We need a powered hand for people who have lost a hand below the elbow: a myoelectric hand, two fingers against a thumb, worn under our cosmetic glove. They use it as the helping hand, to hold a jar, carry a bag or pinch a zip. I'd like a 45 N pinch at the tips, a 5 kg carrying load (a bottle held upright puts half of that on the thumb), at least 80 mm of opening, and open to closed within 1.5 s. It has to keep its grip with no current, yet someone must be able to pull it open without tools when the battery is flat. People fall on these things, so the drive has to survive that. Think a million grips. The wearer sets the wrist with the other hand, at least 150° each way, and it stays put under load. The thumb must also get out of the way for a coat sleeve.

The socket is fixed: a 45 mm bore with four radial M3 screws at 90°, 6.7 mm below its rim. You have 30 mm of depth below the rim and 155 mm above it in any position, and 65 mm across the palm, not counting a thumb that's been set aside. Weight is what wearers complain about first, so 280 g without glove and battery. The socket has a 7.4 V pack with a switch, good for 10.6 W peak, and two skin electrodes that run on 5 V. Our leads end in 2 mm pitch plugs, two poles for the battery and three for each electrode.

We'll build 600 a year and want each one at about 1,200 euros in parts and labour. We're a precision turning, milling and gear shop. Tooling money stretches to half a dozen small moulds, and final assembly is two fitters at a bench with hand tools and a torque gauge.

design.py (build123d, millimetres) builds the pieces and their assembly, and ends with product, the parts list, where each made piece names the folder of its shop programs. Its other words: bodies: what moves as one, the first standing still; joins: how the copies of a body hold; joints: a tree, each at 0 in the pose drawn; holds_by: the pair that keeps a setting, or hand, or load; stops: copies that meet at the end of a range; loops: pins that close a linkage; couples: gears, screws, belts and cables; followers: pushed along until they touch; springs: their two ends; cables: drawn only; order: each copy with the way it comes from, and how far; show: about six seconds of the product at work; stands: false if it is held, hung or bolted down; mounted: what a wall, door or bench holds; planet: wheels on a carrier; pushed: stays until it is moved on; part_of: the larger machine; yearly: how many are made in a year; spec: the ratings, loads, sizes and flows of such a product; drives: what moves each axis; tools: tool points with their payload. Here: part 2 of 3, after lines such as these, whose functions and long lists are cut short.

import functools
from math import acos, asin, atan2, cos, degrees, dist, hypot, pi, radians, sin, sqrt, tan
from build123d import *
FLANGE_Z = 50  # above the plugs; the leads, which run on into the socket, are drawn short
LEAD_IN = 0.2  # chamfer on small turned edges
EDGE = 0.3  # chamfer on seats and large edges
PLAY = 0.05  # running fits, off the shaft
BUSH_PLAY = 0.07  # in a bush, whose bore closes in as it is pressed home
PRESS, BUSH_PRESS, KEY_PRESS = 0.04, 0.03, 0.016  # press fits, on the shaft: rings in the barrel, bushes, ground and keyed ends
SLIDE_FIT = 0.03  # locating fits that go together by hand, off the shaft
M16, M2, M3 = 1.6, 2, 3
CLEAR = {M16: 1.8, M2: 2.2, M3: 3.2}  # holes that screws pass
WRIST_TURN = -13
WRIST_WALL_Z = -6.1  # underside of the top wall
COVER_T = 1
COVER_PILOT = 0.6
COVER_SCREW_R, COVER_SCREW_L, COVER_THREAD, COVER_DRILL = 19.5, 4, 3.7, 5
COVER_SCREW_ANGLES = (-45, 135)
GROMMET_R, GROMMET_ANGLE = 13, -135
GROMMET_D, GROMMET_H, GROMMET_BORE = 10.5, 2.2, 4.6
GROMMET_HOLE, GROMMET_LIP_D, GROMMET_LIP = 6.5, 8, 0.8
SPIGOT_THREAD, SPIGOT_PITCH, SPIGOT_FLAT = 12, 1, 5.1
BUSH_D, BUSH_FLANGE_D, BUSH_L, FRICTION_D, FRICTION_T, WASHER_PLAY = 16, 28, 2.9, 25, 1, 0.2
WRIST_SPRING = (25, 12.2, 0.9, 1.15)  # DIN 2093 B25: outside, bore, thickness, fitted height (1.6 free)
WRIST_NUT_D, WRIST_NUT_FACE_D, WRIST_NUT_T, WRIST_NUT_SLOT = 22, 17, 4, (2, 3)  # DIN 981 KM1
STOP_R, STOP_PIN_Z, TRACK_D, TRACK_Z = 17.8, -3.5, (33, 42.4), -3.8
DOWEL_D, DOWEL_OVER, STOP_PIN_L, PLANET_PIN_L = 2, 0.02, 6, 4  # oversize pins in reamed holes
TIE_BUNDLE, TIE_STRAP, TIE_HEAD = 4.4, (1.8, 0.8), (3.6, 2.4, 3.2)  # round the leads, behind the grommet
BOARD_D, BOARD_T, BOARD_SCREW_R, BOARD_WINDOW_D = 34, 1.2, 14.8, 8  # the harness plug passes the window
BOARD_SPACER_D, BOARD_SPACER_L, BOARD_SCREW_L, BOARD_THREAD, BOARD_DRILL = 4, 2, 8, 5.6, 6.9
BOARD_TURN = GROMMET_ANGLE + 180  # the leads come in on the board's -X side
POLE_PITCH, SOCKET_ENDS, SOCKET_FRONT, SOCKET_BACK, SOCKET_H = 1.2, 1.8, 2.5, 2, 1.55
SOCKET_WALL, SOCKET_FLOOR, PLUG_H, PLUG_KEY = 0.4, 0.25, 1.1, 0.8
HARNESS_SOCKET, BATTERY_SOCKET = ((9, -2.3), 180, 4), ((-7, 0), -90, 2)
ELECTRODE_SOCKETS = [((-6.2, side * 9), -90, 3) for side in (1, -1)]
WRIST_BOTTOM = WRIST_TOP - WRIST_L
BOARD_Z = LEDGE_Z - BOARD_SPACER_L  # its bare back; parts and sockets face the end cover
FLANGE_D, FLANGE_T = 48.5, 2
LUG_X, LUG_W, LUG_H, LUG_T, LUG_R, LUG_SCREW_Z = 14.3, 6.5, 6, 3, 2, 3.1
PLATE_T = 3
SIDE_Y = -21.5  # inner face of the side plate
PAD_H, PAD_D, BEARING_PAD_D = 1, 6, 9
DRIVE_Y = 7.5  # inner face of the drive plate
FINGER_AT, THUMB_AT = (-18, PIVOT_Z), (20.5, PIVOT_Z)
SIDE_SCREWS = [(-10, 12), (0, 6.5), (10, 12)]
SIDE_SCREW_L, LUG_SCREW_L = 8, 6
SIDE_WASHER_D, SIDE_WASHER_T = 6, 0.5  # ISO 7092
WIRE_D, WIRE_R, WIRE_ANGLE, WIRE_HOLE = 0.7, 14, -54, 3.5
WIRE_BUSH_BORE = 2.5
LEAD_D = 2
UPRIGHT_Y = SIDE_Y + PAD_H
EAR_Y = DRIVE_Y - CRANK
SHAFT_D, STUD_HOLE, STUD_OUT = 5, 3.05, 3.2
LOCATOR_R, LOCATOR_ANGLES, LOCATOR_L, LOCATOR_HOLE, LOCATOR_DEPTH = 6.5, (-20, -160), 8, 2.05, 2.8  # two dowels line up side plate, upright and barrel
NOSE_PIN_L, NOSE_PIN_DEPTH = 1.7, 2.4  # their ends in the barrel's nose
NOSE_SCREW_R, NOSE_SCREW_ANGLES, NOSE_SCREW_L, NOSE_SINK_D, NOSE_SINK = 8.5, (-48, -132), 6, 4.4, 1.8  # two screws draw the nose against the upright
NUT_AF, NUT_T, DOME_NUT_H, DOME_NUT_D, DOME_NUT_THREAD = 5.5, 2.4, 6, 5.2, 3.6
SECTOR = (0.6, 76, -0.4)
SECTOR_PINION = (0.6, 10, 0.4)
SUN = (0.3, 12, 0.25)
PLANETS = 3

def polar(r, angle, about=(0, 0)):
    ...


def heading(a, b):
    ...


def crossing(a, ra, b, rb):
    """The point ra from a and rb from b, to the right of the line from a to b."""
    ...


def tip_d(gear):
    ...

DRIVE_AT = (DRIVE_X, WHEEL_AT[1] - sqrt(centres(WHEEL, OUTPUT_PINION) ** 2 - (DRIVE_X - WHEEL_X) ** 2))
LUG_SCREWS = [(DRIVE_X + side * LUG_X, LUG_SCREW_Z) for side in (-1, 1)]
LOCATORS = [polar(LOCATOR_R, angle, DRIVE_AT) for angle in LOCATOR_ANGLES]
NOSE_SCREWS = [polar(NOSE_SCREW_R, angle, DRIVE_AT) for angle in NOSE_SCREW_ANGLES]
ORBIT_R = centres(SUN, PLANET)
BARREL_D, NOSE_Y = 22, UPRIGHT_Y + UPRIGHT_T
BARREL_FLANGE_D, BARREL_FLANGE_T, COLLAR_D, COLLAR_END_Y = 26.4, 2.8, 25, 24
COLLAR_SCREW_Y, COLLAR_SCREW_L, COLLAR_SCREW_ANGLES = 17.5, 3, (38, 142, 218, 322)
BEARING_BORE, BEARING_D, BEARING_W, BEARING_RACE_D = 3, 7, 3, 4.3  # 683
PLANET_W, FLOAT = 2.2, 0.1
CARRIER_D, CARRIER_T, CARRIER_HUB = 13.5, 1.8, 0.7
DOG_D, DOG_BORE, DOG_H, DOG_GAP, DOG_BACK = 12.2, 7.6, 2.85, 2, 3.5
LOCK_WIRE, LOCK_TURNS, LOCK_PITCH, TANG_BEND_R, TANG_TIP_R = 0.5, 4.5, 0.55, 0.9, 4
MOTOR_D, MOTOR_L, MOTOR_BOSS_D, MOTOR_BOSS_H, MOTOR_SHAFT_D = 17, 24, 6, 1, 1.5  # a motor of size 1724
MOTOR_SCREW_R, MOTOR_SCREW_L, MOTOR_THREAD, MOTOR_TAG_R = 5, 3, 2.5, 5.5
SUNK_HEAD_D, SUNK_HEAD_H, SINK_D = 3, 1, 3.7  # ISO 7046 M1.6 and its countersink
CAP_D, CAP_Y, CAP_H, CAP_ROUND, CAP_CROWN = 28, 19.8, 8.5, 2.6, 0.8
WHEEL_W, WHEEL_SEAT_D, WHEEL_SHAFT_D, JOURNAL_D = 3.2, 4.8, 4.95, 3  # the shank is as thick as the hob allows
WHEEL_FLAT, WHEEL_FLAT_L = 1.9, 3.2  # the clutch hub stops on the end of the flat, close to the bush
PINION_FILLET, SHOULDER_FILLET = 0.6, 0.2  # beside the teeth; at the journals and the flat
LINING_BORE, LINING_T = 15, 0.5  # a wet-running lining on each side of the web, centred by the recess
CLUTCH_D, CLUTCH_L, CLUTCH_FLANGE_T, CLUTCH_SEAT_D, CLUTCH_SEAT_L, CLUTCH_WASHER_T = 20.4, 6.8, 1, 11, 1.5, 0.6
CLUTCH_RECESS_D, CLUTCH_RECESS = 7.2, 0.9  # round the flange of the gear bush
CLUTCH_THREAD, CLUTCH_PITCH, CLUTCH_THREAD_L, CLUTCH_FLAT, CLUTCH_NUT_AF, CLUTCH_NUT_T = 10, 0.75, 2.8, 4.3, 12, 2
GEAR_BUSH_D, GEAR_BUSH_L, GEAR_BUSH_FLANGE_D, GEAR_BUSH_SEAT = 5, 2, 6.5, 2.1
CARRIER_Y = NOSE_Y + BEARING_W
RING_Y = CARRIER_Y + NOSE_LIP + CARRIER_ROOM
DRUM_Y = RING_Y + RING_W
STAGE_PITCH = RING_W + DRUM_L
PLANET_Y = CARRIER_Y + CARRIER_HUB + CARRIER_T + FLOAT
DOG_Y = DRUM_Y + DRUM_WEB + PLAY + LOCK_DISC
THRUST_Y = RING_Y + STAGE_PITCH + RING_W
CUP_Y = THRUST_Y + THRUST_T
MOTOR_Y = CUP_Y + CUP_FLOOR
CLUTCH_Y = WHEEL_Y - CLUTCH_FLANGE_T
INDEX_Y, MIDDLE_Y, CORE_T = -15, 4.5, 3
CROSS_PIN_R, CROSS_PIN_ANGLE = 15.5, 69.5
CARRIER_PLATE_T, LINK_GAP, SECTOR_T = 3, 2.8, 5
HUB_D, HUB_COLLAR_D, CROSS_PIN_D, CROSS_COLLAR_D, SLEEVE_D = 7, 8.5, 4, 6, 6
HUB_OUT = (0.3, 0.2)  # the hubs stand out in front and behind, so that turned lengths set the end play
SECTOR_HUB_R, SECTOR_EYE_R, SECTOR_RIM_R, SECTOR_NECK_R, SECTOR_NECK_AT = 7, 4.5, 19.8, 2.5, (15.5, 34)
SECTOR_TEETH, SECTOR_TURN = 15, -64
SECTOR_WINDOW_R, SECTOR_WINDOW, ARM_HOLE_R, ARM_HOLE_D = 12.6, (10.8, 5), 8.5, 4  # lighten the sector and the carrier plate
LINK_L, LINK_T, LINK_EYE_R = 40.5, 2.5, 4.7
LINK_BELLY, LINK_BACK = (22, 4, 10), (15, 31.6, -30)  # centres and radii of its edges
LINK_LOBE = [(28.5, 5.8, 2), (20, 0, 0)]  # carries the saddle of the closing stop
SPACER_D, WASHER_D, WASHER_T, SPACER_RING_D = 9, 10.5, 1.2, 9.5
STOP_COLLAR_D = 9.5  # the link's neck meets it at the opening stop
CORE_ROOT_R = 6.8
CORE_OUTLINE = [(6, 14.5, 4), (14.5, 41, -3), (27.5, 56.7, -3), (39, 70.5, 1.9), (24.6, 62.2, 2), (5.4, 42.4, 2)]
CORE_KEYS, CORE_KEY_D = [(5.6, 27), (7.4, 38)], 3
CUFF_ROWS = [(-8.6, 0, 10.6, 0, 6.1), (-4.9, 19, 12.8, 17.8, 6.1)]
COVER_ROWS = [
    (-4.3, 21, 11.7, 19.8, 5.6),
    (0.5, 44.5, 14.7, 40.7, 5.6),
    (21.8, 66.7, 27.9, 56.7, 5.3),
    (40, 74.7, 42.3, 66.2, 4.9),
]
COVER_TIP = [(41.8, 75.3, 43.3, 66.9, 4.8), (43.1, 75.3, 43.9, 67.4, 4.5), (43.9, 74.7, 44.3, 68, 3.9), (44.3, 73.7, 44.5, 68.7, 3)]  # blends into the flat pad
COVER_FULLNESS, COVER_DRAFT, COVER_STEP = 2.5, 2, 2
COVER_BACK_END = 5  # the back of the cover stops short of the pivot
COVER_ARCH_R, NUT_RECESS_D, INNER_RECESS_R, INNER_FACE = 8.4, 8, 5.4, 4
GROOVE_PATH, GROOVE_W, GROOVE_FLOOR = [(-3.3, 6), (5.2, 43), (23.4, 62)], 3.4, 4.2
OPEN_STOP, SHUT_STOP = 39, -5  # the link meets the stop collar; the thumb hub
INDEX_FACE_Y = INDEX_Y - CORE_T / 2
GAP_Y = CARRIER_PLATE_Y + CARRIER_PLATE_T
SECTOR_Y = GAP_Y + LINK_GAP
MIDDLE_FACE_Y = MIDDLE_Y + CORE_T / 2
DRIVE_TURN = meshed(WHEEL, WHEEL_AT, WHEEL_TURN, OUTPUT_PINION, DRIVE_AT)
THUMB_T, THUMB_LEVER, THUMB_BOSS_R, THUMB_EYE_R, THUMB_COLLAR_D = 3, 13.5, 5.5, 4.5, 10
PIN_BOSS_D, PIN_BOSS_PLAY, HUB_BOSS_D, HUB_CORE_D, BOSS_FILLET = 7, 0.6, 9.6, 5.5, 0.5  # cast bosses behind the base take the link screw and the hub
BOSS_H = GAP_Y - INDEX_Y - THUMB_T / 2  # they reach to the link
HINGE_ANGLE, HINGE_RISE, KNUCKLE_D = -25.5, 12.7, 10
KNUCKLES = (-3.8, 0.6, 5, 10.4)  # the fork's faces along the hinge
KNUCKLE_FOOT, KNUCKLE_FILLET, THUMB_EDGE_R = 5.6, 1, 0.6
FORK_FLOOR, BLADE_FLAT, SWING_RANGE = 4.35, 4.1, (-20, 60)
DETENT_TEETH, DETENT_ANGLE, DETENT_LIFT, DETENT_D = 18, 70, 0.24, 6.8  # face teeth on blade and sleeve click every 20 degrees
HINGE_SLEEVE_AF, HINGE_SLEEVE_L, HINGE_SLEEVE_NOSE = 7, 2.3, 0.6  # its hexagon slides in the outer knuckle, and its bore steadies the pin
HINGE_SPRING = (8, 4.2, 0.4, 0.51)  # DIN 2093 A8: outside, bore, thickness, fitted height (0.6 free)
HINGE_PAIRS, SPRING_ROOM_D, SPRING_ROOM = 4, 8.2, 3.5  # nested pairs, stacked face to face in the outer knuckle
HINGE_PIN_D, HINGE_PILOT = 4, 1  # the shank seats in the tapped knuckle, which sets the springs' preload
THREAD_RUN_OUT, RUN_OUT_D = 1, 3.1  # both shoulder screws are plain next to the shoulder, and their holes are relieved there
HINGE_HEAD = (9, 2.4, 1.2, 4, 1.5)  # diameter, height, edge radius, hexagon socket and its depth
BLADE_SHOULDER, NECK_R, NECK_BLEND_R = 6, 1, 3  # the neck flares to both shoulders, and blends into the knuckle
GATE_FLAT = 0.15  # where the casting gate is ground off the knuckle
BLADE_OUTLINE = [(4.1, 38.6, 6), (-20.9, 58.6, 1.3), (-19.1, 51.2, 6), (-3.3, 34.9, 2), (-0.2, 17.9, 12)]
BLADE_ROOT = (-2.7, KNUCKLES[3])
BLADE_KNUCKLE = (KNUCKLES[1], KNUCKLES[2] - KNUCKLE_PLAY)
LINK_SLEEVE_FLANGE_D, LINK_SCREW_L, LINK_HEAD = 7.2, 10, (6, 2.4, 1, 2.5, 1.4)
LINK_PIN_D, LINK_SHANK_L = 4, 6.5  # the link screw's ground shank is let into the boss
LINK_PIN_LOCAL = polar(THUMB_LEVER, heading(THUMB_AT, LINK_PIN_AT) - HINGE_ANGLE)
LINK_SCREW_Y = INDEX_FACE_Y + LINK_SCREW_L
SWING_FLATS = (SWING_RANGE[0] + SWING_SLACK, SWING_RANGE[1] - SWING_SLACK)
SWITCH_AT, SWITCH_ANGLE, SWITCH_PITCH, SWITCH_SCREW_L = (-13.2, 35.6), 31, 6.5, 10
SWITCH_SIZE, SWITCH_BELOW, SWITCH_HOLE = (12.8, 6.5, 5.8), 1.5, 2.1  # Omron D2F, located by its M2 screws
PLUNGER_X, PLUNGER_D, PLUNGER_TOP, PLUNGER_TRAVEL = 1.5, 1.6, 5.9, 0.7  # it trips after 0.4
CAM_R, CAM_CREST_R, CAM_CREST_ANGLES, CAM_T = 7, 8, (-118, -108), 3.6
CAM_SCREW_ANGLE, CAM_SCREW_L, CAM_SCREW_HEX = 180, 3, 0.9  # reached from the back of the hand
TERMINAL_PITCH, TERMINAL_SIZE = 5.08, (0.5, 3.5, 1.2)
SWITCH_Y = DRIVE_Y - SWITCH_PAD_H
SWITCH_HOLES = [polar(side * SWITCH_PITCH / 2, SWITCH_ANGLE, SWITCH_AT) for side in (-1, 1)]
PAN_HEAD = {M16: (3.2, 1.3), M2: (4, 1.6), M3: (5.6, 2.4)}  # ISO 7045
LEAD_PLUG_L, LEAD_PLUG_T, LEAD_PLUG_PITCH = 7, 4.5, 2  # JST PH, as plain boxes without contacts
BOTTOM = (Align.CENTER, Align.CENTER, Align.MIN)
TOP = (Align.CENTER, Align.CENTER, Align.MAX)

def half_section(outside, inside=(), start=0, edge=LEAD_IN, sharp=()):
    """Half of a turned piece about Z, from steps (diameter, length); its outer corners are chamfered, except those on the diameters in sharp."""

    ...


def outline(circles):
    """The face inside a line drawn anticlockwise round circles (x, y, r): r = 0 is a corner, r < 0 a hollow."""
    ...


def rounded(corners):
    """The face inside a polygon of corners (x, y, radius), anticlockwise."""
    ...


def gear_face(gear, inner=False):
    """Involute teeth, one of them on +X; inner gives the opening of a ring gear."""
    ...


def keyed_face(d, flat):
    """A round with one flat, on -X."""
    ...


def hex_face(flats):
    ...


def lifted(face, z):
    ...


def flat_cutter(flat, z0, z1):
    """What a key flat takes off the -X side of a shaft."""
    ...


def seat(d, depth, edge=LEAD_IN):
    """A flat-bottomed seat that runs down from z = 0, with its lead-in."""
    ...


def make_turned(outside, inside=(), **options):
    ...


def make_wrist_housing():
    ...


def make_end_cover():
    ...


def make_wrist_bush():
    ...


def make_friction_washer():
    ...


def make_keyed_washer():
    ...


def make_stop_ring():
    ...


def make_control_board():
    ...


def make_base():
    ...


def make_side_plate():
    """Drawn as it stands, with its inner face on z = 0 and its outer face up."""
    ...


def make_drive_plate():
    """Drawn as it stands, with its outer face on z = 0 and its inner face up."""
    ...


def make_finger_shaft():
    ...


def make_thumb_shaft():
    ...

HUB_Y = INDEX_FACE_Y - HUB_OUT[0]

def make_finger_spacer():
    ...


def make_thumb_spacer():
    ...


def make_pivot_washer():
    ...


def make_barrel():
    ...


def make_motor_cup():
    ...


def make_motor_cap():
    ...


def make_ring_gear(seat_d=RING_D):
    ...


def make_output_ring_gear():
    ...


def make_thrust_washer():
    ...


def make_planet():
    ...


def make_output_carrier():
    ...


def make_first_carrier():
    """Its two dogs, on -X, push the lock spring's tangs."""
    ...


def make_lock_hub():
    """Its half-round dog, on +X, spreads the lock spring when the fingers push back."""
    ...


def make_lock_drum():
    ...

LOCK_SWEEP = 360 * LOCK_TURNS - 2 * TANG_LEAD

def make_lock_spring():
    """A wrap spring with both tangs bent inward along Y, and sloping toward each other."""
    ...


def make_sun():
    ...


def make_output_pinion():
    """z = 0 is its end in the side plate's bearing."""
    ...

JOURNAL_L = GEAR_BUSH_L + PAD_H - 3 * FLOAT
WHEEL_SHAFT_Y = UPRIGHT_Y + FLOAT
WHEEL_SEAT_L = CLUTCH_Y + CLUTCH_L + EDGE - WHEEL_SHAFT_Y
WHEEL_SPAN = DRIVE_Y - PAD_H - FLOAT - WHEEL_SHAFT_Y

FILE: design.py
SECTOR_PINION_Z, SECTOR_PINION_W = SECTOR_Y - EDGE - WHEEL_SHAFT_Y, SECTOR_T + 2 * EDGE
CLUTCH_KEY_Z = CLUTCH_FLANGE_T + CLUTCH_SEAT_L
CLUTCH_STOP_Z = WHEEL_SHAFT_Y + WHEEL_FLAT_L - CLUTCH_Y


def clutch_hub_section():
    outside = [(CLUTCH_D, CLUTCH_FLANGE_T), (CLUTCH_SEAT_D - PLAY, CLUTCH_SEAT_L), (CLUTCH_THREAD, CLUTCH_L - CLUTCH_KEY_Z)]
    return half_section(outside, [(CLUTCH_RECESS_D, CLUTCH_RECESS), (2 * WHEEL_FLAT, CLUTCH_STOP_Z - CLUTCH_RECESS), (WHEEL_SEAT_D, CLUTCH_L - CLUTCH_STOP_Z)])


def make_clutch_hub():
    with BuildPart() as hub:
        revolve(clutch_hub_section(), Axis.Z)
        add(flat_cutter(CLUTCH_FLAT, CLUTCH_KEY_Z, CLUTCH_L), mode=Mode.SUBTRACT)
        extrude(keyed_face(WHEEL_SEAT_D, WHEEL_FLAT), CLUTCH_L, mode=Mode.SUBTRACT)
    return hub.part


def make_clutch_lining():
    with BuildPart() as lining:
        Cylinder(CLUTCH_D / 2, LINING_T, align=BOTTOM)
        Hole(LINING_BORE / 2)
    return lining.part


def make_clutch_washer():
    with BuildPart() as washer:
        Cylinder(CLUTCH_D / 2, CLUTCH_WASHER_T, align=BOTTOM)
        extrude(keyed_face(CLUTCH_THREAD + 2 * FLOAT, CLUTCH_FLAT + FLOAT), CLUTCH_WASHER_T, mode=Mode.SUBTRACT)
    return washer.part


def wheel_shaft_section(stock=0):
    """z = 0 is the shoulder toward the side plate; stock is left on journals and seat for grinding."""
    journal = (JOURNAL_D - BUSH_PLAY + stock, JOURNAL_L)
    shank = [(WHEEL_SHAFT_D, SECTOR_PINION_Z - WHEEL_SEAT_L), (tip_d(SECTOR_PINION), SECTOR_PINION_W), (WHEEL_SHAFT_D, WHEEL_SPAN - SECTOR_PINION_Z - SECTOR_PINION_W)]
    half = half_section([journal, (WHEEL_SEAT_D + KEY_PRESS + stock, WHEEL_SEAT_L), *shank, journal], start=-JOURNAL_L, sharp=(tip_d(SECTOR_PINION),))
    for d, ends, r in ((journal[0], (0, WHEEL_SPAN), SHOULDER_FILLET), (WHEEL_SHAFT_D, (SECTOR_PINION_Z, SECTOR_PINION_Z + SECTOR_PINION_W), PINION_FILLET)):
        half = half.fillet_2d(r, [half.vertices().sort_by_distance((d / 2, 0, z))[0] for z in ends])
    return half


def make_wheel_shaft():
    flat = flat_cutter(WHEEL_FLAT, -JOURNAL_L, WHEEL_FLAT_L)
    with BuildPart() as shaft:
        revolve(wheel_shaft_section(), Axis.Z)
        extrude(lifted(gear_face(SECTOR_PINION), -JOURNAL_L), WHEEL_SPAN + 2 * JOURNAL_L, dir=(0, 0, 1), mode=Mode.INTERSECT)
        add(flat.fillet(SHOULDER_FILLET, flat.edges().filter_by(Axis.Y)), mode=Mode.SUBTRACT)
    return shaft.part


def make_gear_bush():
    return make_turned([(GEAR_BUSH_FLANGE_D, PAD_H), (GEAR_BUSH_D + BUSH_PRESS, GEAR_BUSH_L)], [(JOURNAL_D, PAD_H + GEAR_BUSH_L)], start=-PAD_H)


# Fingers; the flat pieces are drawn about the pivot

CROSS_PIN_LOCAL = polar(CROSS_PIN_R, CROSS_PIN_ANGLE)


def core_face():
    return outline([(0, 0, CORE_ROOT_R), *CORE_OUTLINE])


@functools.cache
def make_finger_core():
    with BuildPart() as core:
        extrude(core_face(), CORE_T / 2, both=True)
        Hole(HUB_D / 2)
        with Locations(CROSS_PIN_LOCAL):
            Hole(CROSS_PIN_D / 2)
        with Locations(*CORE_KEYS):
            Hole(CORE_KEY_D / 2)
    return core.part


def cover_section(row):
    """A full oval from the back of the finger to its palm side; both halves lean in from the parting by the draft."""
    back, palm, half_w = Vector(row[:2]), Vector(row[2:4]), row[4]
    middle, across = (back + palm) / 2, (palm - back) / 2
    halves = []
    for side in (1, -1):
        turns = [pi * k / 8 for k in range(9)]
        reach = [(abs(cos(t)) ** COVER_FULLNESS + abs(sin(t)) ** COVER_FULLNESS) ** (-1 / COVER_FULLNESS) for t in turns]
        points = [middle - across * (r * cos(t)) + Vector(0, 0, side * half_w * r * sin(t)) for t, r in zip(turns, reach)]
        lean = across.normalized() * tan(radians(COVER_DRAFT))
        ways = [(lean + Vector(0, 0, way * side)) * (half_w * pi / 8) for way in (1, -1)]
        halves.append(Edge.make_spline(points, ways, parameters=list(range(9)), scale=False))
    return Wire(halves)


@functools.cache
def finger_skin():
    """A cuff with a sloping shoulder; then straight phalanges with softened knuckles, lofted through sections at even steps."""
    rows = []
    for a, b in zip(COVER_ROWS, COVER_ROWS[1:]):
        count = round(max(dist(a[:2], b[:2]), dist(a[2:4], b[2:4])) / COVER_STEP)
        rows += [[u + (v - u) * k / count for u, v in zip(a, b)] for k in range(count)]
    rows.append(COVER_ROWS[-1])
    soft = [[(u + 2 * v + w) / 4 for u, v, w in zip(*three)] for three in zip(rows, rows[1:], rows[2:])]
    cuff = Solid.make_loft([cover_section(row) for row in [*CUFF_ROWS, rows[0]]], ruled=True)
    return cuff.fuse(Solid.make_loft([cover_section(row) for row in [rows[0], *soft, rows[-1], *COVER_TIP]]))


@functools.cache
def make_index_cover():
    """Moulded over the core; +Z is its outer side."""
    wide = CUFF_ROWS[0][4] + 1
    with BuildPart() as cover:
        add(finger_skin())
        with BuildSketch(Plane.XY.offset(GROOVE_FLOOR)) as groove:
            with BuildLine():
                FilletPolyline(*GROOVE_PATH, radius=GROOVE_W)
            trace(line_width=GROOVE_W)
            fillet(groove.vertices().sort_by(Axis.Y)[-2:], GROOVE_W / 4)
        extrude(amount=wide, mode=Mode.SUBTRACT)
        extrude(lifted(groove.sketch, -2 * GROOVE_FLOOR), -wide, mode=Mode.SUBTRACT)
        for side in (1, -1):  # the arch round the pivot
            with Locations(Plane.XY.rotated((90 - 90 * side, 0, 0))):
                Cone(COVER_ARCH_R, COVER_ARCH_R + wide * tan(radians(COVER_DRAFT)), wide, align=BOTTOM, mode=Mode.SUBTRACT)
        with Locations((0, COVER_BACK_END)):
            Box(2 * COVER_ARCH_R, 2 * COVER_ARCH_R, 2 * wide, align=(Align.MAX, Align.MAX, Align.CENTER), mode=Mode.SUBTRACT)
        with Locations((*CROSS_PIN_LOCAL, CORE_T / 2)):
            Cone(NUT_RECESS_D / 2, NUT_RECESS_D / 2 + wide * tan(radians(COVER_DRAFT)), wide, align=BOTTOM, mode=Mode.SUBTRACT)
        with BuildSketch(Plane.XY.offset(-CORE_T / 2)):  # room for the carrier plate
            add(outline([(0, 0, SECTOR_HUB_R + 0.6), (*CROSS_PIN_LOCAL, INNER_RECESS_R)]))
        extrude(amount=-wide, taper=-COVER_DRAFT, mode=Mode.SUBTRACT)
        with Locations((CROSS_PIN_LOCAL[0], CROSS_PIN_LOCAL[1] + 1, -INNER_FACE)):  # and for the link
            Box(2 * CROSS_PIN_R, 2 * CROSS_PIN_R, wide, align=(Align.MIN, Align.MAX, Align.MAX), mode=Mode.SUBTRACT)
        with BuildSketch():  # the core, whose key holes it fills
            add(core_face())
            with Locations(*CORE_KEYS):
                Circle(CORE_KEY_D / 2, mode=Mode.SUBTRACT)
        extrude(amount=CORE_T / 2, both=True, mode=Mode.SUBTRACT)
    return cover.part


def make_middle_cover():
    with BuildPart() as cover:
        add(make_index_cover().mirror(Plane.XY))
    return cover.part


def sector_blank_face():
    """The middle of the toothed rim lies on +X."""
    span, tip_r = 180 * SECTOR_TEETH / SECTOR[1], tip_d(SECTOR) / 2
    with BuildSketch() as blank:
        add(outline([(0, 0, SECTOR_HUB_R), (*polar(CROSS_PIN_R, CROSS_PIN_ANGLE - SECTOR_TURN), SECTOR_EYE_R)]))
        necks = [(*polar(SECTOR_NECK_AT[0], side * SECTOR_NECK_AT[1]), -SECTOR_NECK_R) for side in (-1, 1)]
        ends = [[(*polar(r, side * span), 0) for r in (SECTOR_RIM_R, tip_r)] for side in (-1, 1)]
        add(outline([(0, 0, SECTOR_HUB_R), necks[0], *ends[0], *ends[1][::-1], necks[1]]))
        with BuildLine():
            ThreePointArc(polar(tip_r, -span), (tip_r, 0), polar(tip_r, span))
            Line(polar(tip_r, span), polar(tip_r, -span))
        make_face()
        with Locations((SECTOR_WINDOW_R, 0)):
            SlotOverall(*SECTOR_WINDOW, mode=Mode.SUBTRACT)
    return blank.sketch.face()


def make_sector():
    with BuildPart() as sector:
        extrude(sector_blank_face(), SECTOR_T, dir=(0, 0, 1))
        extrude(gear_face(SECTOR), SECTOR_T, dir=(0, 0, 1), mode=Mode.INTERSECT)
        Hole(HUB_D / 2)
        with Locations(polar(CROSS_PIN_R, CROSS_PIN_ANGLE - SECTOR_TURN)):
            Hole(CROSS_PIN_D / 2)
        with Locations(polar(ARM_HOLE_R, CROSS_PIN_ANGLE - SECTOR_TURN)):
            Hole(ARM_HOLE_D / 2)
    return sector.part


def make_carrier_plate():
    with BuildPart() as plate:
        extrude(outline([(0, 0, SECTOR_HUB_R), (CROSS_PIN_R, 0, SECTOR_EYE_R)]), CARRIER_PLATE_T, dir=(0, 0, 1))
        Hole(HUB_D / 2)
        with Locations((CROSS_PIN_R, 0)):
            Hole(CROSS_PIN_D / 2)
        with Locations((ARM_HOLE_R, 0)):
            Hole(ARM_HOLE_D / 2)
    return plate.part


STACK_L = SECTOR_Y + SECTOR_T - INDEX_FACE_Y  # index core to sector
COLLAR_L = MIDDLE_FACE_Y - CORE_T - SECTOR_Y - SECTOR_T  # sector to middle core
CROSS_STUD_OUT, CROSS_STUD_IN = 2.8, 1.7


def make_finger_hub():
    steps = [(HUB_D + BUSH_PRESS, HUB_OUT[0] + STACK_L), (HUB_COLLAR_D - SLIDE_FIT, COLLAR_L), (HUB_D + BUSH_PRESS, CORE_T + HUB_OUT[1])]
    return make_turned(steps, [(SHAFT_D, MIDDLE_FACE_Y + HUB_OUT[1] - HUB_Y)])


def switch_cam_face():
    """A straight ramp leads from the base circle to each end of the crest."""
    (first, last), ramp = CAM_CREST_ANGLES, degrees(acos(CAM_R / CAM_CREST_R))
    crest = [polar(CAM_CREST_R, angle) for angle in (first, (first + last) / 2, last)]
    base = [polar(CAM_R, angle) for angle in (last + ramp, last + 180, first - ramp)]
    with BuildSketch() as cam:
        with BuildLine():
            ThreePointArc(*crest)
            Line(crest[-1], base[0])
            ThreePointArc(*base)
            Line(base[-1], crest[0])
        make_face()
    return cam.sketch.face()


def make_switch_cam():
    with BuildPart() as cam:
        extrude(switch_cam_face(), CAM_T, dir=(0, 0, 1))
        with Locations((0, 0, CAM_T)):
            add(seat(HUB_COLLAR_D, CAM_T, EDGE), mode=Mode.SUBTRACT)
        with Locations(Plane((0, 0, CAM_T / 2), z_dir=(*polar(1, CAM_SCREW_ANGLE), 0))):
            Cylinder(M2 / 2, CAM_CREST_R, align=BOTTOM, mode=Mode.SUBTRACT)
    return cam.part


def make_cross_pin():
    stud = (M3, CROSS_STUD_OUT + CROSS_STUD_IN)
    return make_turned([stud, (CROSS_PIN_D - PLAY, STACK_L - CROSS_STUD_IN), (CROSS_COLLAR_D, COLLAR_L), (CROSS_PIN_D - PLAY, CORE_T - CROSS_STUD_IN), stud], start=-CROSS_STUD_OUT, edge=EDGE)


def link_pins(finger):
    """The link's upper and lower pin when the fingers open by that angle."""
    upper = polar(CROSS_PIN_R, CROSS_PIN_ANGLE + finger, FINGER_AT)
    return upper, crossing(upper, LINK_L, THUMB_AT, THUMB_LEVER)


def on_link(pivot, finger):
    """Where a pivot then lies, seen from the link."""
    upper, lower = link_pins(finger)
    return polar(dist(upper, pivot), heading(upper, pivot) - heading(upper, lower))


def make_link():
    """Its neck beds on the stop collar when the hand is wide open, and its saddle on the thumb hub when it closes on nothing."""
    upper_eye, lower_eye, neck = (0, 0, LINK_EYE_R), (LINK_L, 0, LINK_EYE_R), (*on_link(FINGER_AT, OPEN_STOP), -STOP_COLLAR_D / 2)
    with BuildPart() as link:
        with BuildSketch():
            add(outline([upper_eye, neck, LINK_BELLY, lower_eye, LINK_BACK]))
            add(outline([lower_eye, *LINK_LOBE]))
            with Locations(on_link(THUMB_AT, SHUT_STOP)):
                Circle(THUMB_COLLAR_D / 2, mode=Mode.SUBTRACT)
        extrude(amount=LINK_T)
        with Locations((0, 0), (LINK_L, 0)):
            Hole(SLEEVE_D / 2)
    return link.part


def make_upper_sleeve():
    return make_turned([(SLEEVE_D - PLAY, LINK_GAP)], [(CROSS_PIN_D, LINK_GAP)])


def make_lower_sleeve():
    return make_turned([(SLEEVE_D - PLAY, LINK_GAP), (LINK_SLEEVE_FLANGE_D, LINK_SCREW_Y - SECTOR_Y)], [(LINK_PIN_D, LINK_SCREW_Y - GAP_Y)], edge=FLOAT)


def make_spacer_ring():
    return make_turned([(SPACER_RING_D, LINK_GAP)], [(PIN_BOSS_D + PIN_BOSS_PLAY, LINK_GAP)])


def make_stop_collar():
    return make_turned([(STOP_COLLAR_D, LINK_GAP)], [(HUB_D + FLOAT, LINK_GAP)])


# Thumb; its hinge runs along X


BOSS_Z = -THUMB_T / 2 - BOSS_H
HINGE_THREAD_X = KNUCKLES[1] - HINGE_PILOT - THREAD_RUN_OUT
LINK_THREAD_Z = THUMB_T / 2 - LINK_SCREW_L + LINK_SHANK_L + THREAD_RUN_OUT


def thumb_base_blank(stock=0):
    """Stock is left on the fork's inner faces and on the bosses for grinding."""
    first, fork0, fork1, last = KNUCKLES
    root = HINGE_RISE - FORK_FLOOR
    with BuildPart() as base:
        extrude(outline([(*LINK_PIN_LOCAL, THUMB_EYE_R), (last, HINGE_RISE - KNUCKLE_FOOT, 0), (last, root, 0), (first, root, 0), (0, 0, THUMB_BOSS_R)]), THUMB_T / 2, both=True)
        fillet([edge for edge in base.faces().sort_by(Axis.Z)[-1].edges() if edge.center().Y < HINGE_RISE - KNUCKLE_FOOT], THUMB_EDGE_R)
        for start, end in ((first, fork0), (fork1, last)):
            with BuildSketch(Plane.YZ.offset(start)) as knuckle:
                with Locations((HINGE_RISE, 0)):
                    Circle(KNUCKLE_D / 2)
                    Rectangle(KNUCKLE_FOOT, THUMB_T, align=(Align.MAX, Align.CENTER))
                fillet(knuckle.vertices().group_by(Axis.X)[1], KNUCKLE_FILLET)
            extrude(amount=end - start)
        if stock:
            with BuildSketch(Plane.YZ.offset(fork0), Plane.YZ.offset(fork1 - stock)):
                with Locations((HINGE_RISE, 0)):
                    Circle(KNUCKLE_D / 2)
                split(bisect_by=Plane.YZ.offset(root))
            extrude(amount=stock)
        with BuildSketch():
            Circle(HUB_BOSS_D / 2)
            with Locations(LINK_PIN_LOCAL):
                Circle(PIN_BOSS_D / 2)
        extrude(amount=BOSS_Z - stock)
        fillet([wire.edge() for face in base.faces() for wire in face.inner_wires()], BOSS_FILLET)
        Hole(HUB_CORE_D / 2)
    return base.part


def make_thumb_base():
    first, fork0, fork1, last = KNUCKLES
    with BuildPart() as base:
        add(thumb_base_blank())
        for d, start, end in ((M3, first, fork0), (RUN_OUT_D, HINGE_THREAD_X, fork0), (HINGE_PIN_D, fork0 - HINGE_PILOT, fork0), (SPRING_ROOM_D, last - SPRING_ROOM, last)):
            with BuildSketch(Plane.YZ.offset(start)), Locations((HINGE_RISE, 0)):
                Circle(d / 2)
            extrude(amount=end - start, mode=Mode.SUBTRACT)
        with BuildSketch(Plane.YZ.offset(fork1)), Locations((HINGE_RISE, 0)):
            add(hex_face(HINGE_SLEEVE_AF))
        extrude(amount=last - fork1, mode=Mode.SUBTRACT)
        Hole(HUB_D / 2)
        with Locations((*LINK_PIN_LOCAL, BOSS_Z)):
            Hole(M3 / 2)
            Cylinder(RUN_OUT_D / 2, LINK_THREAD_Z - BOSS_Z, align=BOTTOM, mode=Mode.SUBTRACT)
            add(seat(LINK_PIN_D, BOSS_H), rotation=(180, 0, 0), mode=Mode.SUBTRACT)
    return base.part


# Both ends (radius, depth) of a detent groove; it deepens outward, so that the flanks of two such faces bear all along
DETENT_GROOVE = [(r, DETENT_LIFT / 2 + r * tan(radians(90 / DETENT_TEETH)) / tan(radians(DETENT_ANGLE / 2))) for r in (HINGE_PIN_D / 2 - EDGE, DETENT_D / 2 + FLOAT)]


def detent_groove():
    """A vee that runs along X under the face z = 0, and ends in the cutter's cone."""
    (r0, depth0), (r1, depth1) = DETENT_GROOVE
    half_w = depth1 * tan(radians(DETENT_ANGLE / 2))
    vee, half_vee = (Face(Wire.make_polygon([(r1, 0, -depth1), (r1, -half_w, 0), (r1, y, 0)])) for y in (half_w, 0))
    return Solid.extrude(vee, (r0 - r1, 0, depth1 - depth0)).fuse(Solid.revolve(half_vee, 180, Axis((r1, 0, 0), (0, 0, 1))))

def blade_knuckle_face():
    """Two flats on it meet the fork's floor at the ends of the swing."""
    first, last = (180 - a for a in SWING_FLATS[::-1])
    with BuildSketch() as knuckle:
        with BuildLine():
            run = degrees(acos(2 * BLADE_FLAT / KNUCKLE_D))
            ends = polar(KNUCKLE_D / 2, first - run), polar(KNUCKLE_D / 2, last + run)
            ThreePointArc(ends[1], (KNUCKLE_D / 2, 0), ends[0])
            Line(ends[0], polar(BLADE_FLAT, first))
            ThreePointArc(polar(BLADE_FLAT, first), polar(BLADE_FLAT, (first + last) / 2), polar(BLADE_FLAT, last))
            Line(polar(BLADE_FLAT, last), ends[1])
        make_face()
    return knuckle.sketch.face()


def thumb_blade_blank(stock=0):
    """Its knuckle lies on the X axis; stock is left on both ends of it for grinding."""
    start, end = BLADE_KNUCKLE
    neck = [(start, BLADE_SHOULDER, NECK_R), (start, 0, 0), (end, 0, 0), (end, BLADE_SHOULDER, NECK_R)]
    with BuildPart() as blade:
        extrude(rounded([(BLADE_ROOT[0], BLADE_SHOULDER, 0), *neck, (BLADE_ROOT[1], BLADE_SHOULDER, 0), *BLADE_OUTLINE]), THUMB_T / 2, both=True)
        with BuildSketch(Plane.YZ.offset(start)) as blend:
            add(blade_knuckle_face())
            Rectangle(KNUCKLE_D, THUMB_T, align=(Align.MIN, Align.CENTER))
            fillet(blend.vertices().group_by(Axis.X)[-2], NECK_BLEND_R)
        extrude(amount=end - start)
        extrude(Plane.YZ.offset(start - stock) * blade_knuckle_face(), end - start + 2 * stock, dir=(1, 0, 0))
        split(bisect_by=Plane.XY.offset(GATE_FLAT - KNUCKLE_D / 2))
    return blade.part


def make_thumb_blade():
    with BuildPart() as blade:
        add(thumb_blade_blank())
        with Locations(Plane.YZ):
            Hole(HINGE_PIN_D / 2)
        with Locations(Plane.YZ.offset(BLADE_KNUCKLE[1])), PolarLocations(0, DETENT_TEETH, 180 / DETENT_TEETH):
            add(detent_groove(), mode=Mode.SUBTRACT)
    return blade.part


HINGE_SLEEVE_X = BLADE_KNUCKLE[1] - DETENT_LIFT + HINGE_SLEEVE_L  # its back, on which the springs bear
HINGE_PAIR_H = HINGE_SPRING[2] + HINGE_SPRING[3]
HINGE_HEAD_X = HINGE_SLEEVE_X + HINGE_PAIRS * HINGE_PAIR_H
# Head, shank diameter, shank length and whole length
HINGE_SCREW = (HINGE_HEAD, HINGE_PIN_D - SLIDE_FIT, HINGE_HEAD_X - KNUCKLES[1] + HINGE_PILOT, HINGE_HEAD_X - KNUCKLES[0])
LINK_SCREW = (LINK_HEAD, LINK_PIN_D - SLIDE_FIT, LINK_SHANK_L, LINK_SCREW_L)


def make_hinge_sleeve():
    """The detent's sliding half, teeth up."""
    with BuildPart() as sleeve:
        extrude(hex_face(HINGE_SLEEVE_AF - PLAY), HINGE_SLEEVE_L - HINGE_SLEEVE_NOSE, dir=(0, 0, 1))
        Cylinder(DETENT_D / 2, HINGE_SLEEVE_L, align=BOTTOM)
        Hole(HINGE_PIN_D / 2)
        with Locations((0, 0, HINGE_SLEEVE_L)), PolarLocations(0, DETENT_TEETH):
            add(detent_groove(), mode=Mode.SUBTRACT)
    return sleeve.part


def shoulder_screw_blank(head, shank_d, shank_l, length):
    head_d, head_h, head_r = head[:3]
    with BuildPart() as screw:
        Cylinder(head_d / 2, head_h, align=BOTTOM)
        fillet(screw.edges().sort_by(Axis.Z)[-1], head_r)
        Cylinder(shank_d / 2, shank_l, align=TOP)
        chamfer(screw.edges().sort_by(Axis.Z)[0], FLOAT)
        Cylinder(M3 / 2, length, align=TOP)
        chamfer(screw.edges().sort_by(Axis.Z)[0], EDGE)
    return screw.part


def make_shoulder_screw(head, *shank):
    """A ground shank with an M3 tip."""
    head_h, (flats, depth) = head[1], head[3:]
    with BuildPart() as screw:
        add(shoulder_screw_blank(head, *shank))
        extrude(lifted(hex_face(flats), head_h), depth, dir=(0, 0, -1), mode=Mode.SUBTRACT)
    return screw.part


def make_hinge_screw():
    return make_shoulder_screw(*HINGE_SCREW)


def make_link_screw():
    """It clamps the lower sleeve on the thumb's boss, and its shank takes the link's pull in shear."""
    return make_shoulder_screw(*LINK_SCREW)


def make_thumb_hub():
    seat_l, collar = HUB_OUT[0] + THUMB_T + BOSS_H, EAR_Y - WASHER_T - 2 * PLAY - GAP_Y
    return make_turned([(HUB_D + BUSH_PRESS, seat_l), (THUMB_COLLAR_D, collar)], [(SHAFT_D, seat_l + collar)])


# Bought parts


def cross_recess(d, top):
    """A Phillips recess that runs down from the top of a head."""
    arm = Face(Wire.make_polygon([(-0.5 * d, top), (-0.12 * d, top - 0.55 * d), (0.12 * d, top - 0.55 * d), (0.5 * d, top)]))
    blade = Pos(0, 0.1 * d, 0) * Solid.extrude(Plane.XZ * arm, (0, -0.2 * d, 0))
    return blade.fuse(Rot(0, 0, 90) * blade, Pos(0, 0, top - 0.5 * d) * Solid.make_cone(0.1 * d, 0.3 * d, 0.5 * d))


def make_pan_screw(d, length):
    head_d, head_h = PAN_HEAD[d]
    with BuildPart() as screw:
        with BuildSketch(Plane.XZ):
            with BuildLine():
                Polyline((0.29 * head_d, head_h), (0, head_h), (0, -length), (0.38 * d, -length), (d / 2, 0.12 * d - length), (d / 2, 0), (head_d / 2, 0), (head_d / 2, 0.42 * head_h))
                TangentArc((head_d / 2, 0.42 * head_h), (0.29 * head_d, head_h), tangent=(0, 1))
            make_face()
        revolve(axis=Axis.Z)
        add(cross_recess(d, head_h), mode=Mode.SUBTRACT)
    return screw.part


def make_motor_screw():
    with BuildPart() as screw:
        Cone(M16 / 2, M16 / 2 + SUNK_HEAD_H, SUNK_HEAD_H, align=TOP)
        Cylinder(SUNK_HEAD_D / 2, SUNK_HEAD_H, align=TOP, mode=Mode.INTERSECT)
        Cylinder(M16 / 2, MOTOR_SCREW_L, align=TOP)
        add(cross_recess(M16, 0), mode=Mode.SUBTRACT)
    return screw.part


def make_cam_screw():
    with BuildPart() as screw:
        revolve(half_section([(M2, CAM_SCREW_L)], start=-CAM_SCREW_L), Axis.Z)
        extrude(hex_face(CAM_SCREW_HEX), CAM_SCREW_HEX, dir=(0, 0, -1), mode=Mode.SUBTRACT)
    return screw.part


def make_side_washer():
    return make_turned([(SIDE_WASHER_D, SIDE_WASHER_T)], [(CLEAR[M3], SIDE_WASHER_T)], edge=0)


def make_nut(d, flats, height):
    with BuildPart() as nut:
        with BuildSketch(Plane.XZ):
            drop, mouth = 0.055 * flats, 0.15
            Polygon((d / 2 + mouth, 0), (0.48 * flats, 0), (0.58 * flats, drop), (0.58 * flats, height - drop), (0.48 * flats, height), (d / 2 + mouth, height), (d / 2, height - mouth), (d / 2, mouth), align=None)
        revolve(axis=Axis.Z)
        with BuildSketch():
            RegularPolygon(flats / 2, 6, major_radius=False)
        extrude(amount=height, mode=Mode.INTERSECT)
    return nut.part


def make_dome_nut():
    with BuildPart() as nut:
        add(make_nut(M3, NUT_AF, NUT_T))
        with BuildSketch(Plane.XZ):
            with BuildLine():
                r = DOME_NUT_D / 2
                Polyline((0, DOME_NUT_H), (0, DOME_NUT_THREAD), (M3 / 2, DOME_NUT_THREAD), (M3 / 2, NUT_T - EDGE), (r, NUT_T - EDGE), (r, DOME_NUT_H - r))
                RadiusArc((r, DOME_NUT_H - r), (0, DOME_NUT_H), -r)
            make_face()
        revolve(axis=Axis.Z)
    return nut.part


def make_wrist_nut():
    with BuildPart() as nut:
        with BuildSketch(Plane.XZ):
            slope = (WRIST_NUT_D - WRIST_NUT_FACE_D) / 2 * tan(radians(30))
            Polygon((SPIGOT_THREAD / 2, 0), (WRIST_NUT_FACE_D / 2, 0), (WRIST_NUT_D / 2, slope), (WRIST_NUT_D / 2, WRIST_NUT_T), (SPIGOT_THREAD / 2, WRIST_NUT_T), align=None)
        revolve(axis=Axis.Z)
        with PolarLocations(WRIST_NUT_D / 2, 4):
            Box(*WRIST_NUT_SLOT, WRIST_NUT_T, align=(Align.MAX, Align.CENTER, Align.MIN), mode=Mode.SUBTRACT)
    return nut.part


def make_disc_spring(outside, bore, thick, height):
    with BuildPart() as disc:
        with BuildSketch(Plane.XZ):
            Polygon((outside / 2, 0), (outside / 2, thick), (bore / 2, height), (bore / 2, height - thick), align=None)
        revolve(axis=Axis.Z)
    return disc.part


def make_bearing_inner():
    return make_turned([(BEARING_RACE_D, BEARING_W)], [(BEARING_BORE, BEARING_W)], edge=FLOAT)


def make_bearing_outer():
    shield = BEARING_D - 2 * 0.65
    return make_turned([(BEARING_D, BEARING_W)], [(shield, EDGE), (BEARING_RACE_D + 2 * PLAY, BEARING_W - 2 * EDGE), (shield, EDGE)], edge=LEAD_IN, sharp=(shield, BEARING_RACE_D + 2 * PLAY))


def make_dowel(length):
    return make_turned([(DOWEL_D + DOWEL_OVER, length)])


def make_cable_tie():
    """Drawn tight round the bundle, with its tail cut off."""
    width, thick = TIE_STRAP
    with BuildPart() as tie:
        Cylinder(TIE_BUNDLE / 2 + thick, width)
        with Locations((0, TIE_BUNDLE / 2, 0)):
            Box(*TIE_HEAD, align=(Align.CENTER, Align.MIN, Align.CENTER))
        Hole(TIE_BUNDLE / 2)
    return tie.part


def make_board_spacer():
    return make_turned([(BOARD_SPACER_D, BOARD_SPACER_L)], [(CLEAR[M2], BOARD_SPACER_L)], edge=0)


def make_wire_bush():
    return make_turned([(WIRE_HOLE + 2 * FLOAT, PLATE_T)], [(WIRE_BUSH_BORE, PLATE_T)], edge=0)


MOTOR_TAGS = [polar(MOTOR_TAG_R, -WIRE_ANGLE + side * 20) for side in (-1, 1)]


def make_motor_case():
    with BuildPart() as motor:
        revolve(half_section([(MOTOR_BOSS_D - PLAY, MOTOR_BOSS_H), (MOTOR_D, MOTOR_L)], start=-MOTOR_BOSS_H, edge=EDGE), Axis.Z)
        with Locations((0, 0, -MOTOR_BOSS_H)):
            Cylinder((MOTOR_SHAFT_D + PLAY) / 2, MOTOR_L, align=BOTTOM, mode=Mode.SUBTRACT)
        with PolarLocations(MOTOR_SCREW_R, 2):
            Cylinder(M16 / 2, MOTOR_THREAD, align=BOTTOM, mode=Mode.SUBTRACT)
        with Locations(*[(*tag, MOTOR_L) for tag in MOTOR_TAGS]):
            Box(0.4, 1.4, 1.2, rotation=(0, 0, -WIRE_ANGLE), align=BOTTOM)
    return motor.part


def make_motor_rotor():
    pinion_z = PLANET_Y + STAGE_PITCH - MOTOR_Y
    with BuildPart() as rotor:
        extrude(lifted(gear_face(SUN), pinion_z), PLANET_W + FLOAT, dir=(0, 0, 1))
        with Locations((0, 0, pinion_z)):
            Cylinder(MOTOR_SHAFT_D / 2, MOTOR_L - MOTOR_BOSS_H - pinion_z - PLAY, align=BOTTOM)
    return rotor.part


def make_switch_case():
    length, height, thick = SWITCH_SIZE
    with BuildPart() as case:
        with Locations((0, height / 2 - SWITCH_BELOW, 0)):
            Box(length, height, thick, align=BOTTOM)
        chamfer(case.edges().filter_by(Axis.Z), 0.4)
        with GridLocations(SWITCH_PITCH, 0, 2, 1):
            Hole(SWITCH_HOLE / 2)
        with Locations(Location((PLUNGER_X, height - SWITCH_BELOW, thick / 2), (90, 0, 0))):
            Cylinder(PLUNGER_D / 2 + PLAY, 2, align=BOTTOM, mode=Mode.SUBTRACT)
        with Locations((0, -SWITCH_BELOW, thick / 2)), GridLocations(TERMINAL_PITCH, 0, 3, 1):
            Box(*TERMINAL_SIZE, align=(Align.CENTER, Align.MAX, Align.CENTER))
    return case.part


def make_switch_plunger():
    with BuildPart() as plunger:
        with Locations(Location((PLUNGER_X, PLUNGER_TOP, SWITCH_SIZE[2] / 2), (90, 0, 0))):
            Cylinder(PLUNGER_D / 2, 2.1, align=BOTTOM)
        fillet(plunger.edges().group_by(Axis.Y)[-1], PLUNGER_D / 3)
    return plunger.part


def make_grommet():
    neck = COVER_T + COVER_PILOT
    with BuildPart() as grommet:
        with BuildSketch(Plane.XZ):
            with BuildLine():
                bore = GROMMET_BORE / 2
                Polyline((bore, -GROMMET_H), (bore, neck + GROMMET_LIP), (GROMMET_HOLE / 2, neck + GROMMET_LIP), (GROMMET_LIP_D / 2, neck), (GROMMET_HOLE / 2, neck), (GROMMET_HOLE / 2, 0), (GROMMET_D / 2, 0))
                TangentArc((bore, -GROMMET_H), (GROMMET_D / 2, 0), tangent=(1, 0))
            make_face()
        revolve(axis=Axis.Z)
    return grommet.part


def make_board_socket(poles):
    """Stands on the board, open above and toward its wires."""
    with BuildPart() as socket:
        with Locations((0, -SOCKET_FRONT)):
            Box(POLE_PITCH * poles + SOCKET_ENDS, SOCKET_FRONT + SOCKET_BACK, SOCKET_H, align=(Align.CENTER, Align.MIN, Align.MIN))
        with Locations((0, -SOCKET_FRONT, SOCKET_FLOOR + (PLUG_H - WIRE_D) / 2 - PLAY)):
            Box(POLE_PITCH * poles, SOCKET_FRONT, SOCKET_H, align=(Align.CENTER, Align.MIN, Align.MIN), mode=Mode.SUBTRACT)
        extrude(lifted(plug_face(poles, -PRESS), SOCKET_FLOOR), SOCKET_H, dir=(0, 0, 1), mode=Mode.SUBTRACT)
    return socket.part


def plug_face(poles, oversize=0):
    """Its rear corners are cut off, so that it goes in one way only."""
    with BuildSketch() as plug:
        with Locations((0, (SOCKET_BACK - SOCKET_FRONT) / 2)):
            Rectangle(POLE_PITCH * poles + SOCKET_ENDS - 2 * SOCKET_WALL + oversize, SOCKET_FRONT + SOCKET_BACK - 2 * SOCKET_WALL + oversize)
        chamfer(plug.vertices().group_by(Axis.Y)[-1], PLUG_KEY)
    return plug.sketch.face()


def make_board_plug(poles):
    with BuildPart() as plug:
        extrude(lifted(plug_face(poles), SOCKET_FLOOR), PLUG_H, dir=(0, 0, 1))
    return plug.part


def make_lead_plug(poles):
    with BuildPart() as plug:
        Box(LEAD_PLUG_T - 1, LEAD_PLUG_PITCH * (poles + 1), LEAD_PLUG_L, align=BOTTOM)
        with Locations((1, 0, 0)):  # its key
            Box(LEAD_PLUG_T - 1, LEAD_PLUG_PITCH / 2, LEAD_PLUG_L - 2, align=BOTTOM)
        with GridLocations(0, LEAD_PLUG_PITCH, 1, poles):
            Box(1, 1, LEAD_PLUG_L / 2, align=BOTTOM, mode=Mode.SUBTRACT)
    return plug.part


# Places


def upright(z, turn=0, at=(0, 0)):
    return Location((*at, FLANGE_Z + z), (0, 0, turn))


def in_wrist(z, r=0, angle=0):
    return upright(z, WRIST_TURN, polar(r, WRIST_TURN + angle))


def frontward(at, y, turn=0):
    """A piece whose Z points to the side plate, turned anticlockwise as seen from there."""
    return Location((at[0], y, FLANGE_Z + at[1]), (90, 0, turn))


def rearward(at, y, turn=0):
    """A piece whose Z points to the cap, turned anticlockwise as seen from the side plate."""
    return Location((at[0], y, FLANGE_Z + at[1]), (-90, 0, -turn))


def point(at, y):
    return [at[0], y, FLANGE_Z + at[1]]


FLIP = Rot(180, 0, 0)
THUMB_PLACE = frontward(THUMB_AT, INDEX_Y, HINGE_ANGLE)
BLADE_PLACE = THUMB_PLACE * Pos(0, HINGE_RISE, 0)
SWITCH_PLACE = frontward(SWITCH_AT, SWITCH_Y, SWITCH_ANGLE)
CAM_PLACE = frontward(FINGER_AT, MIDDLE_FACE_Y - CORE_T)
BOARD_PLACE = upright(BOARD_Z, WRIST_TURN + BOARD_TURN) * FLIP
LOCK_TURN = DRIVE_TURN + 180
PLANET_ANGLES = [DRIVE_TURN + 360 * k / PLANETS for k in range(PLANETS)]
PLANET_ATS = [polar(ORBIT_R, angle, DRIVE_AT) for angle in PLANET_ANGLES]
KEYED_Z = WRIST_WALL_Z - 2 * FRICTION_T
WRIST_NUT_Z = KEYED_Z - WRIST_SPRING[3]
COVER_Z = WRIST_BOTTOM - COVER_T
TIE_Z = WRIST_BOTTOM + COVER_PILOT + GROMMET_LIP + TIE_HEAD[2] / 2
GROMMET_AT = polar(GROMMET_R, WRIST_TURN + GROMMET_ANGLE)
LEAD_STARTS = [polar(0.6 * LEAD_D, angle, (-GROMMET_R, 0)) for angle in (180, 60, -60)]  # on the board
LEAD_ENDS = [(GROMMET_AT[0] + x, GROMMET_AT[1] + y) for x, y in ((-2.5, 0), (6.5, -5), (4.5, 5))]


def along_hinge(x):
    return BLADE_PLACE * Pos(x, 0, 0) * Rot(0, 90, 0)


def hinge_spring_places():
    """Nested pairs that face each other in turn; inner edges bear on the sleeve and on the screw's head."""
    for pair in range(HINGE_PAIRS):
        for nested in (0, HINGE_SPRING[2]):
            x = HINGE_SLEEVE_X + pair * HINGE_PAIR_H + nested
            yield along_hinge(x) if pair % 2 else along_hinge(x + HINGE_SPRING[3]) * FLIP


def on_board(socket):
    at, turn, poles = socket
    return BOARD_PLACE * Location((*at, BOARD_T), (0, 0, turn))


if __name__ == "__main__":
    side_screw, lug_screw = (make_pan_screw(M3, length) for length in (SIDE_SCREW_L, LUG_SCREW_L))
    collar_screw, cover_screw = (make_pan_screw(M16, length) for length in (COLLAR_SCREW_L, COVER_SCREW_L))
    board_screw, switch_screw, nose_screw = (make_pan_screw(M2, length) for length in (BOARD_SCREW_L, SWITCH_SCREW_L, NOSE_SCREW_L))
    side_washer, lining, hinge_spring = make_side_washer(), make_clutch_lining(), make_disc_spring(*HINGE_SPRING)
    nut, dome_nut, motor_screw, board_spacer = make_nut(M3, NUT_AF, NUT_T), make_dome_nut(), make_motor_screw(), make_board_spacer()
    inner_ring, outer_ring, planet_pin, locating_pin = make_bearing_inner(), make_bearing_outer(), make_dowel(PLANET_PIN_L), make_dowel(LOCATOR_L)
    planet, gear_bush, core, washer = make_planet(), make_gear_bush(), make_finger_core(), make_pivot_washer()
    electrode_socket, electrode_board_plug, electrode_plug = make_board_socket(3), make_board_plug(3), make_lead_plug(3)
    bearing_places = [rearward(DRIVE_AT, y) for y in (NOSE_Y, UPRIGHT_Y - BEARING_W)]
    assembly = Compound(children=[
        in_wrist(0) * make_wrist_housing(),  # Wrist housing-1
        in_wrist(COVER_Z) * make_end_cover(),  # End cover-1
        *[in_wrist(COVER_Z, COVER_SCREW_R, a) * FLIP * cover_screw for a in COVER_SCREW_ANGLES],  # Cover screw
        in_wrist(COVER_Z, GROMMET_R, GROMMET_ANGLE) * make_grommet(),  # Grommet-1
        in_wrist(TIE_Z, GROMMET_R, GROMMET_ANGLE) * Rot(0, 0, GROMMET_ANGLE + 90) * make_cable_tie(),  # Cable tie-1
        upright(-FLANGE_T - FRICTION_T - BUSH_L) * make_wrist_bush(),  # Wrist bush-1
        upright(WRIST_WALL_Z - FRICTION_T) * make_friction_washer(),  # Friction washer-1
        upright(KEYED_Z) * make_keyed_washer(),  # Keyed washer-1
        upright(KEYED_Z) * FLIP * make_disc_spring(*WRIST_SPRING),  # Wrist spring-1
        upright(WRIST_NUT_Z) * FLIP * make_wrist_nut(),  # Wrist nut-1
        upright(STOP_PIN_Z, at=(0, -STOP_R)) * make_dowel(STOP_PIN_L),  # Stop pin-1
        upright(TRACK_Z) * make_stop_ring(),  # Stop ring-1
        BOARD_PLACE * make_control_board(),  # Control board-1
        *[in_wrist(BOARD_Z, BOARD_SCREW_R, a) * board_spacer for a in COVER_SCREW_ANGLES],  # Board spacer
        *[in_wrist(BOARD_Z - BOARD_T, BOARD_SCREW_R, a) * FLIP * board_screw for a in COVER_SCREW_ANGLES],  # Board screw
        on_board(HARNESS_SOCKET) * make_board_socket(4),  # Board socket-1
        on_board(HARNESS_SOCKET) * make_board_plug(4),  # Board plug-1
        on_board(BATTERY_SOCKET) * make_board_socket(2),  # Battery socket-1
        on_board(BATTERY_SOCKET) * make_board_plug(2),  # Battery board plug-1
        *[on_board(socket) * electrode_socket for socket in ELECTRODE_SOCKETS],  # Electrode socket
        *[on_board(socket) * electrode_board_plug for socket in ELECTRODE_SOCKETS],  # Electrode board plug
        Pos(*LEAD_ENDS[0]) * make_lead_plug(2),  # Battery plug-1
        *[Pos(*end) * electrode_plug for end in LEAD_ENDS[1:]],  # Electrode plug
        upright(0) * make_base(),  # Base-1
        *[frontward(at, NOSE_Y + NOSE_PIN_L) * locating_pin for at in LOCATORS],  # Locating pin
        *[frontward(at, UPRIGHT_Y + NOSE_SINK) * nose_screw for at in NOSE_SCREWS],  # Nose screw
        frontward((0, 0), SIDE_Y) * make_side_plate(),  # Side plate-1
        *[frontward(at, SIDE_Y - PLATE_T) * side_washer for at in SIDE_SCREWS],  # Side washer
        *[frontward(at, SIDE_Y - PLATE_T - SIDE_WASHER_T, 25) * side_screw for at in SIDE_SCREWS],  # Side screw
        frontward((0, 0), DRIVE_Y + PLATE_T) * make_drive_plate(),  # Drive plate-1
        rearward(polar(WIRE_R, WIRE_ANGLE, DRIVE_AT), DRIVE_Y) * make_wire_bush(),  # Wire bush-1
        *[rearward(at, DRIVE_Y + PLATE_T + LUG_T) * lug_screw for at in LUG_SCREWS],  # Lug screw
        rearward(FINGER_AT, SIDE_Y) * make_finger_shaft(),  # Finger shaft-1
        rearward(THUMB_AT, SIDE_Y) * make_thumb_shaft(),  # Thumb shaft-1
        frontward(FINGER_AT, SIDE_Y - PLATE_T) * nut,  # Pivot nut-1
        frontward(THUMB_AT, SIDE_Y - PLATE_T, 20) * nut,  # Pivot nut-2
        rearward(FINGER_AT, DRIVE_Y + PLATE_T) * nut,  # Pivot nut-3
        rearward(THUMB_AT, EAR_Y + PLATE_T) * nut,  # Pivot nut-4
        rearward(FINGER_AT, SIDE_Y + PLAY) * make_finger_spacer(),  # Finger spacer-1
        rearward(THUMB_AT, SIDE_Y + PLAY) * make_thumb_spacer(),  # Thumb spacer-1
        frontward(FINGER_AT, DRIVE_Y - PLAY) * washer,  # Pivot washer-1
        frontward(THUMB_AT, EAR_Y - PLAY) * washer,  # Pivot washer-2
        SWITCH_PLACE * make_switch_case(),  # Limit switch-1
        SWITCH_PLACE * make_switch_plunger(),  # Switch plunger-1
        *[frontward(at, SWITCH_Y - SWITCH_SIZE[2]) * switch_screw for at in SWITCH_HOLES],  # Switch screw
        rearward(DRIVE_AT, NOSE_Y) * make_barrel(),  # Barrel-1
        rearward(DRIVE_AT, CUP_Y) * make_motor_cup(),  # Motor cup-1
        *[rearward(DRIVE_AT, COLLAR_SCREW_Y, a) * Rot(0, 90, 0) * Pos(0, 0, COLLAR_D / 2) * collar_screw for a in COLLAR_SCREW_ANGLES],  # Collar screw
        rearward(DRIVE_AT, CAP_Y) * make_motor_cap(),  # Motor cap-1
        rearward(DRIVE_AT, MOTOR_Y) * make_motor_case(),  # Motor-1
        rearward(DRIVE_AT, MOTOR_Y, DRIVE_TURN) * make_motor_rotor(),  # Motor rotor-1
        *[frontward(polar(MOTOR_SCREW_R, a, DRIVE_AT), CUP_Y + (SINK_D - M16) / 2 - SUNK_HEAD_H) * motor_screw for a in (0, 180)],  # Motor screw
        rearward(DRIVE_AT, THRUST_Y) * make_thrust_washer(),  # Thrust washer-1
        rearward(DRIVE_AT, RING_Y + STAGE_PITCH, DRIVE_TURN) * make_ring_gear(),  # Ring gear-1
        rearward(DRIVE_AT, RING_Y, DRIVE_TURN) * make_output_ring_gear(),  # Output ring gear-1
        *[rearward(at, PLANET_Y + STAGE_PITCH, a) * planet for at, a in zip(PLANET_ATS, PLANET_ANGLES)],  # First planet
        *[rearward(at, PLANET_Y, a) * planet for at, a in zip(PLANET_ATS, PLANET_ANGLES)],  # Second planet
        *[rearward(at, CARRIER_Y + CARRIER_HUB + shift) * planet_pin for shift in (STAGE_PITCH, 0) for at in PLANET_ATS],  # Planet pin
        rearward(DRIVE_AT, CARRIER_Y + CARRIER_HUB + STAGE_PITCH, LOCK_TURN) * make_first_carrier(),  # First carrier-1
        rearward(DRIVE_AT, DOG_Y + (DOG_H + FLOAT - LOCK_PITCH * LOCK_SWEEP / 360) / 2, LOCK_TURN) * make_lock_spring(),  # Lock spring-1
        rearward(DRIVE_AT, DRUM_Y, LOCK_TURN) * make_lock_hub(),  # Lock hub-1
        rearward(DRIVE_AT, DRUM_Y) * make_lock_drum(),  # Lock drum-1
        rearward(DRIVE_AT, DRUM_Y, LOCK_TURN) * make_sun(),  # Sun gear-1
        rearward(DRIVE_AT, CARRIER_Y, DRIVE_TURN) * make_output_carrier(),  # Output carrier-1
        rearward(DRIVE_AT, UPRIGHT_Y - BEARING_W, DRIVE_TURN) * make_output_pinion(),  # Output pinion-1
        *[place * inner_ring for place in bearing_places],  # Bearing inner ring
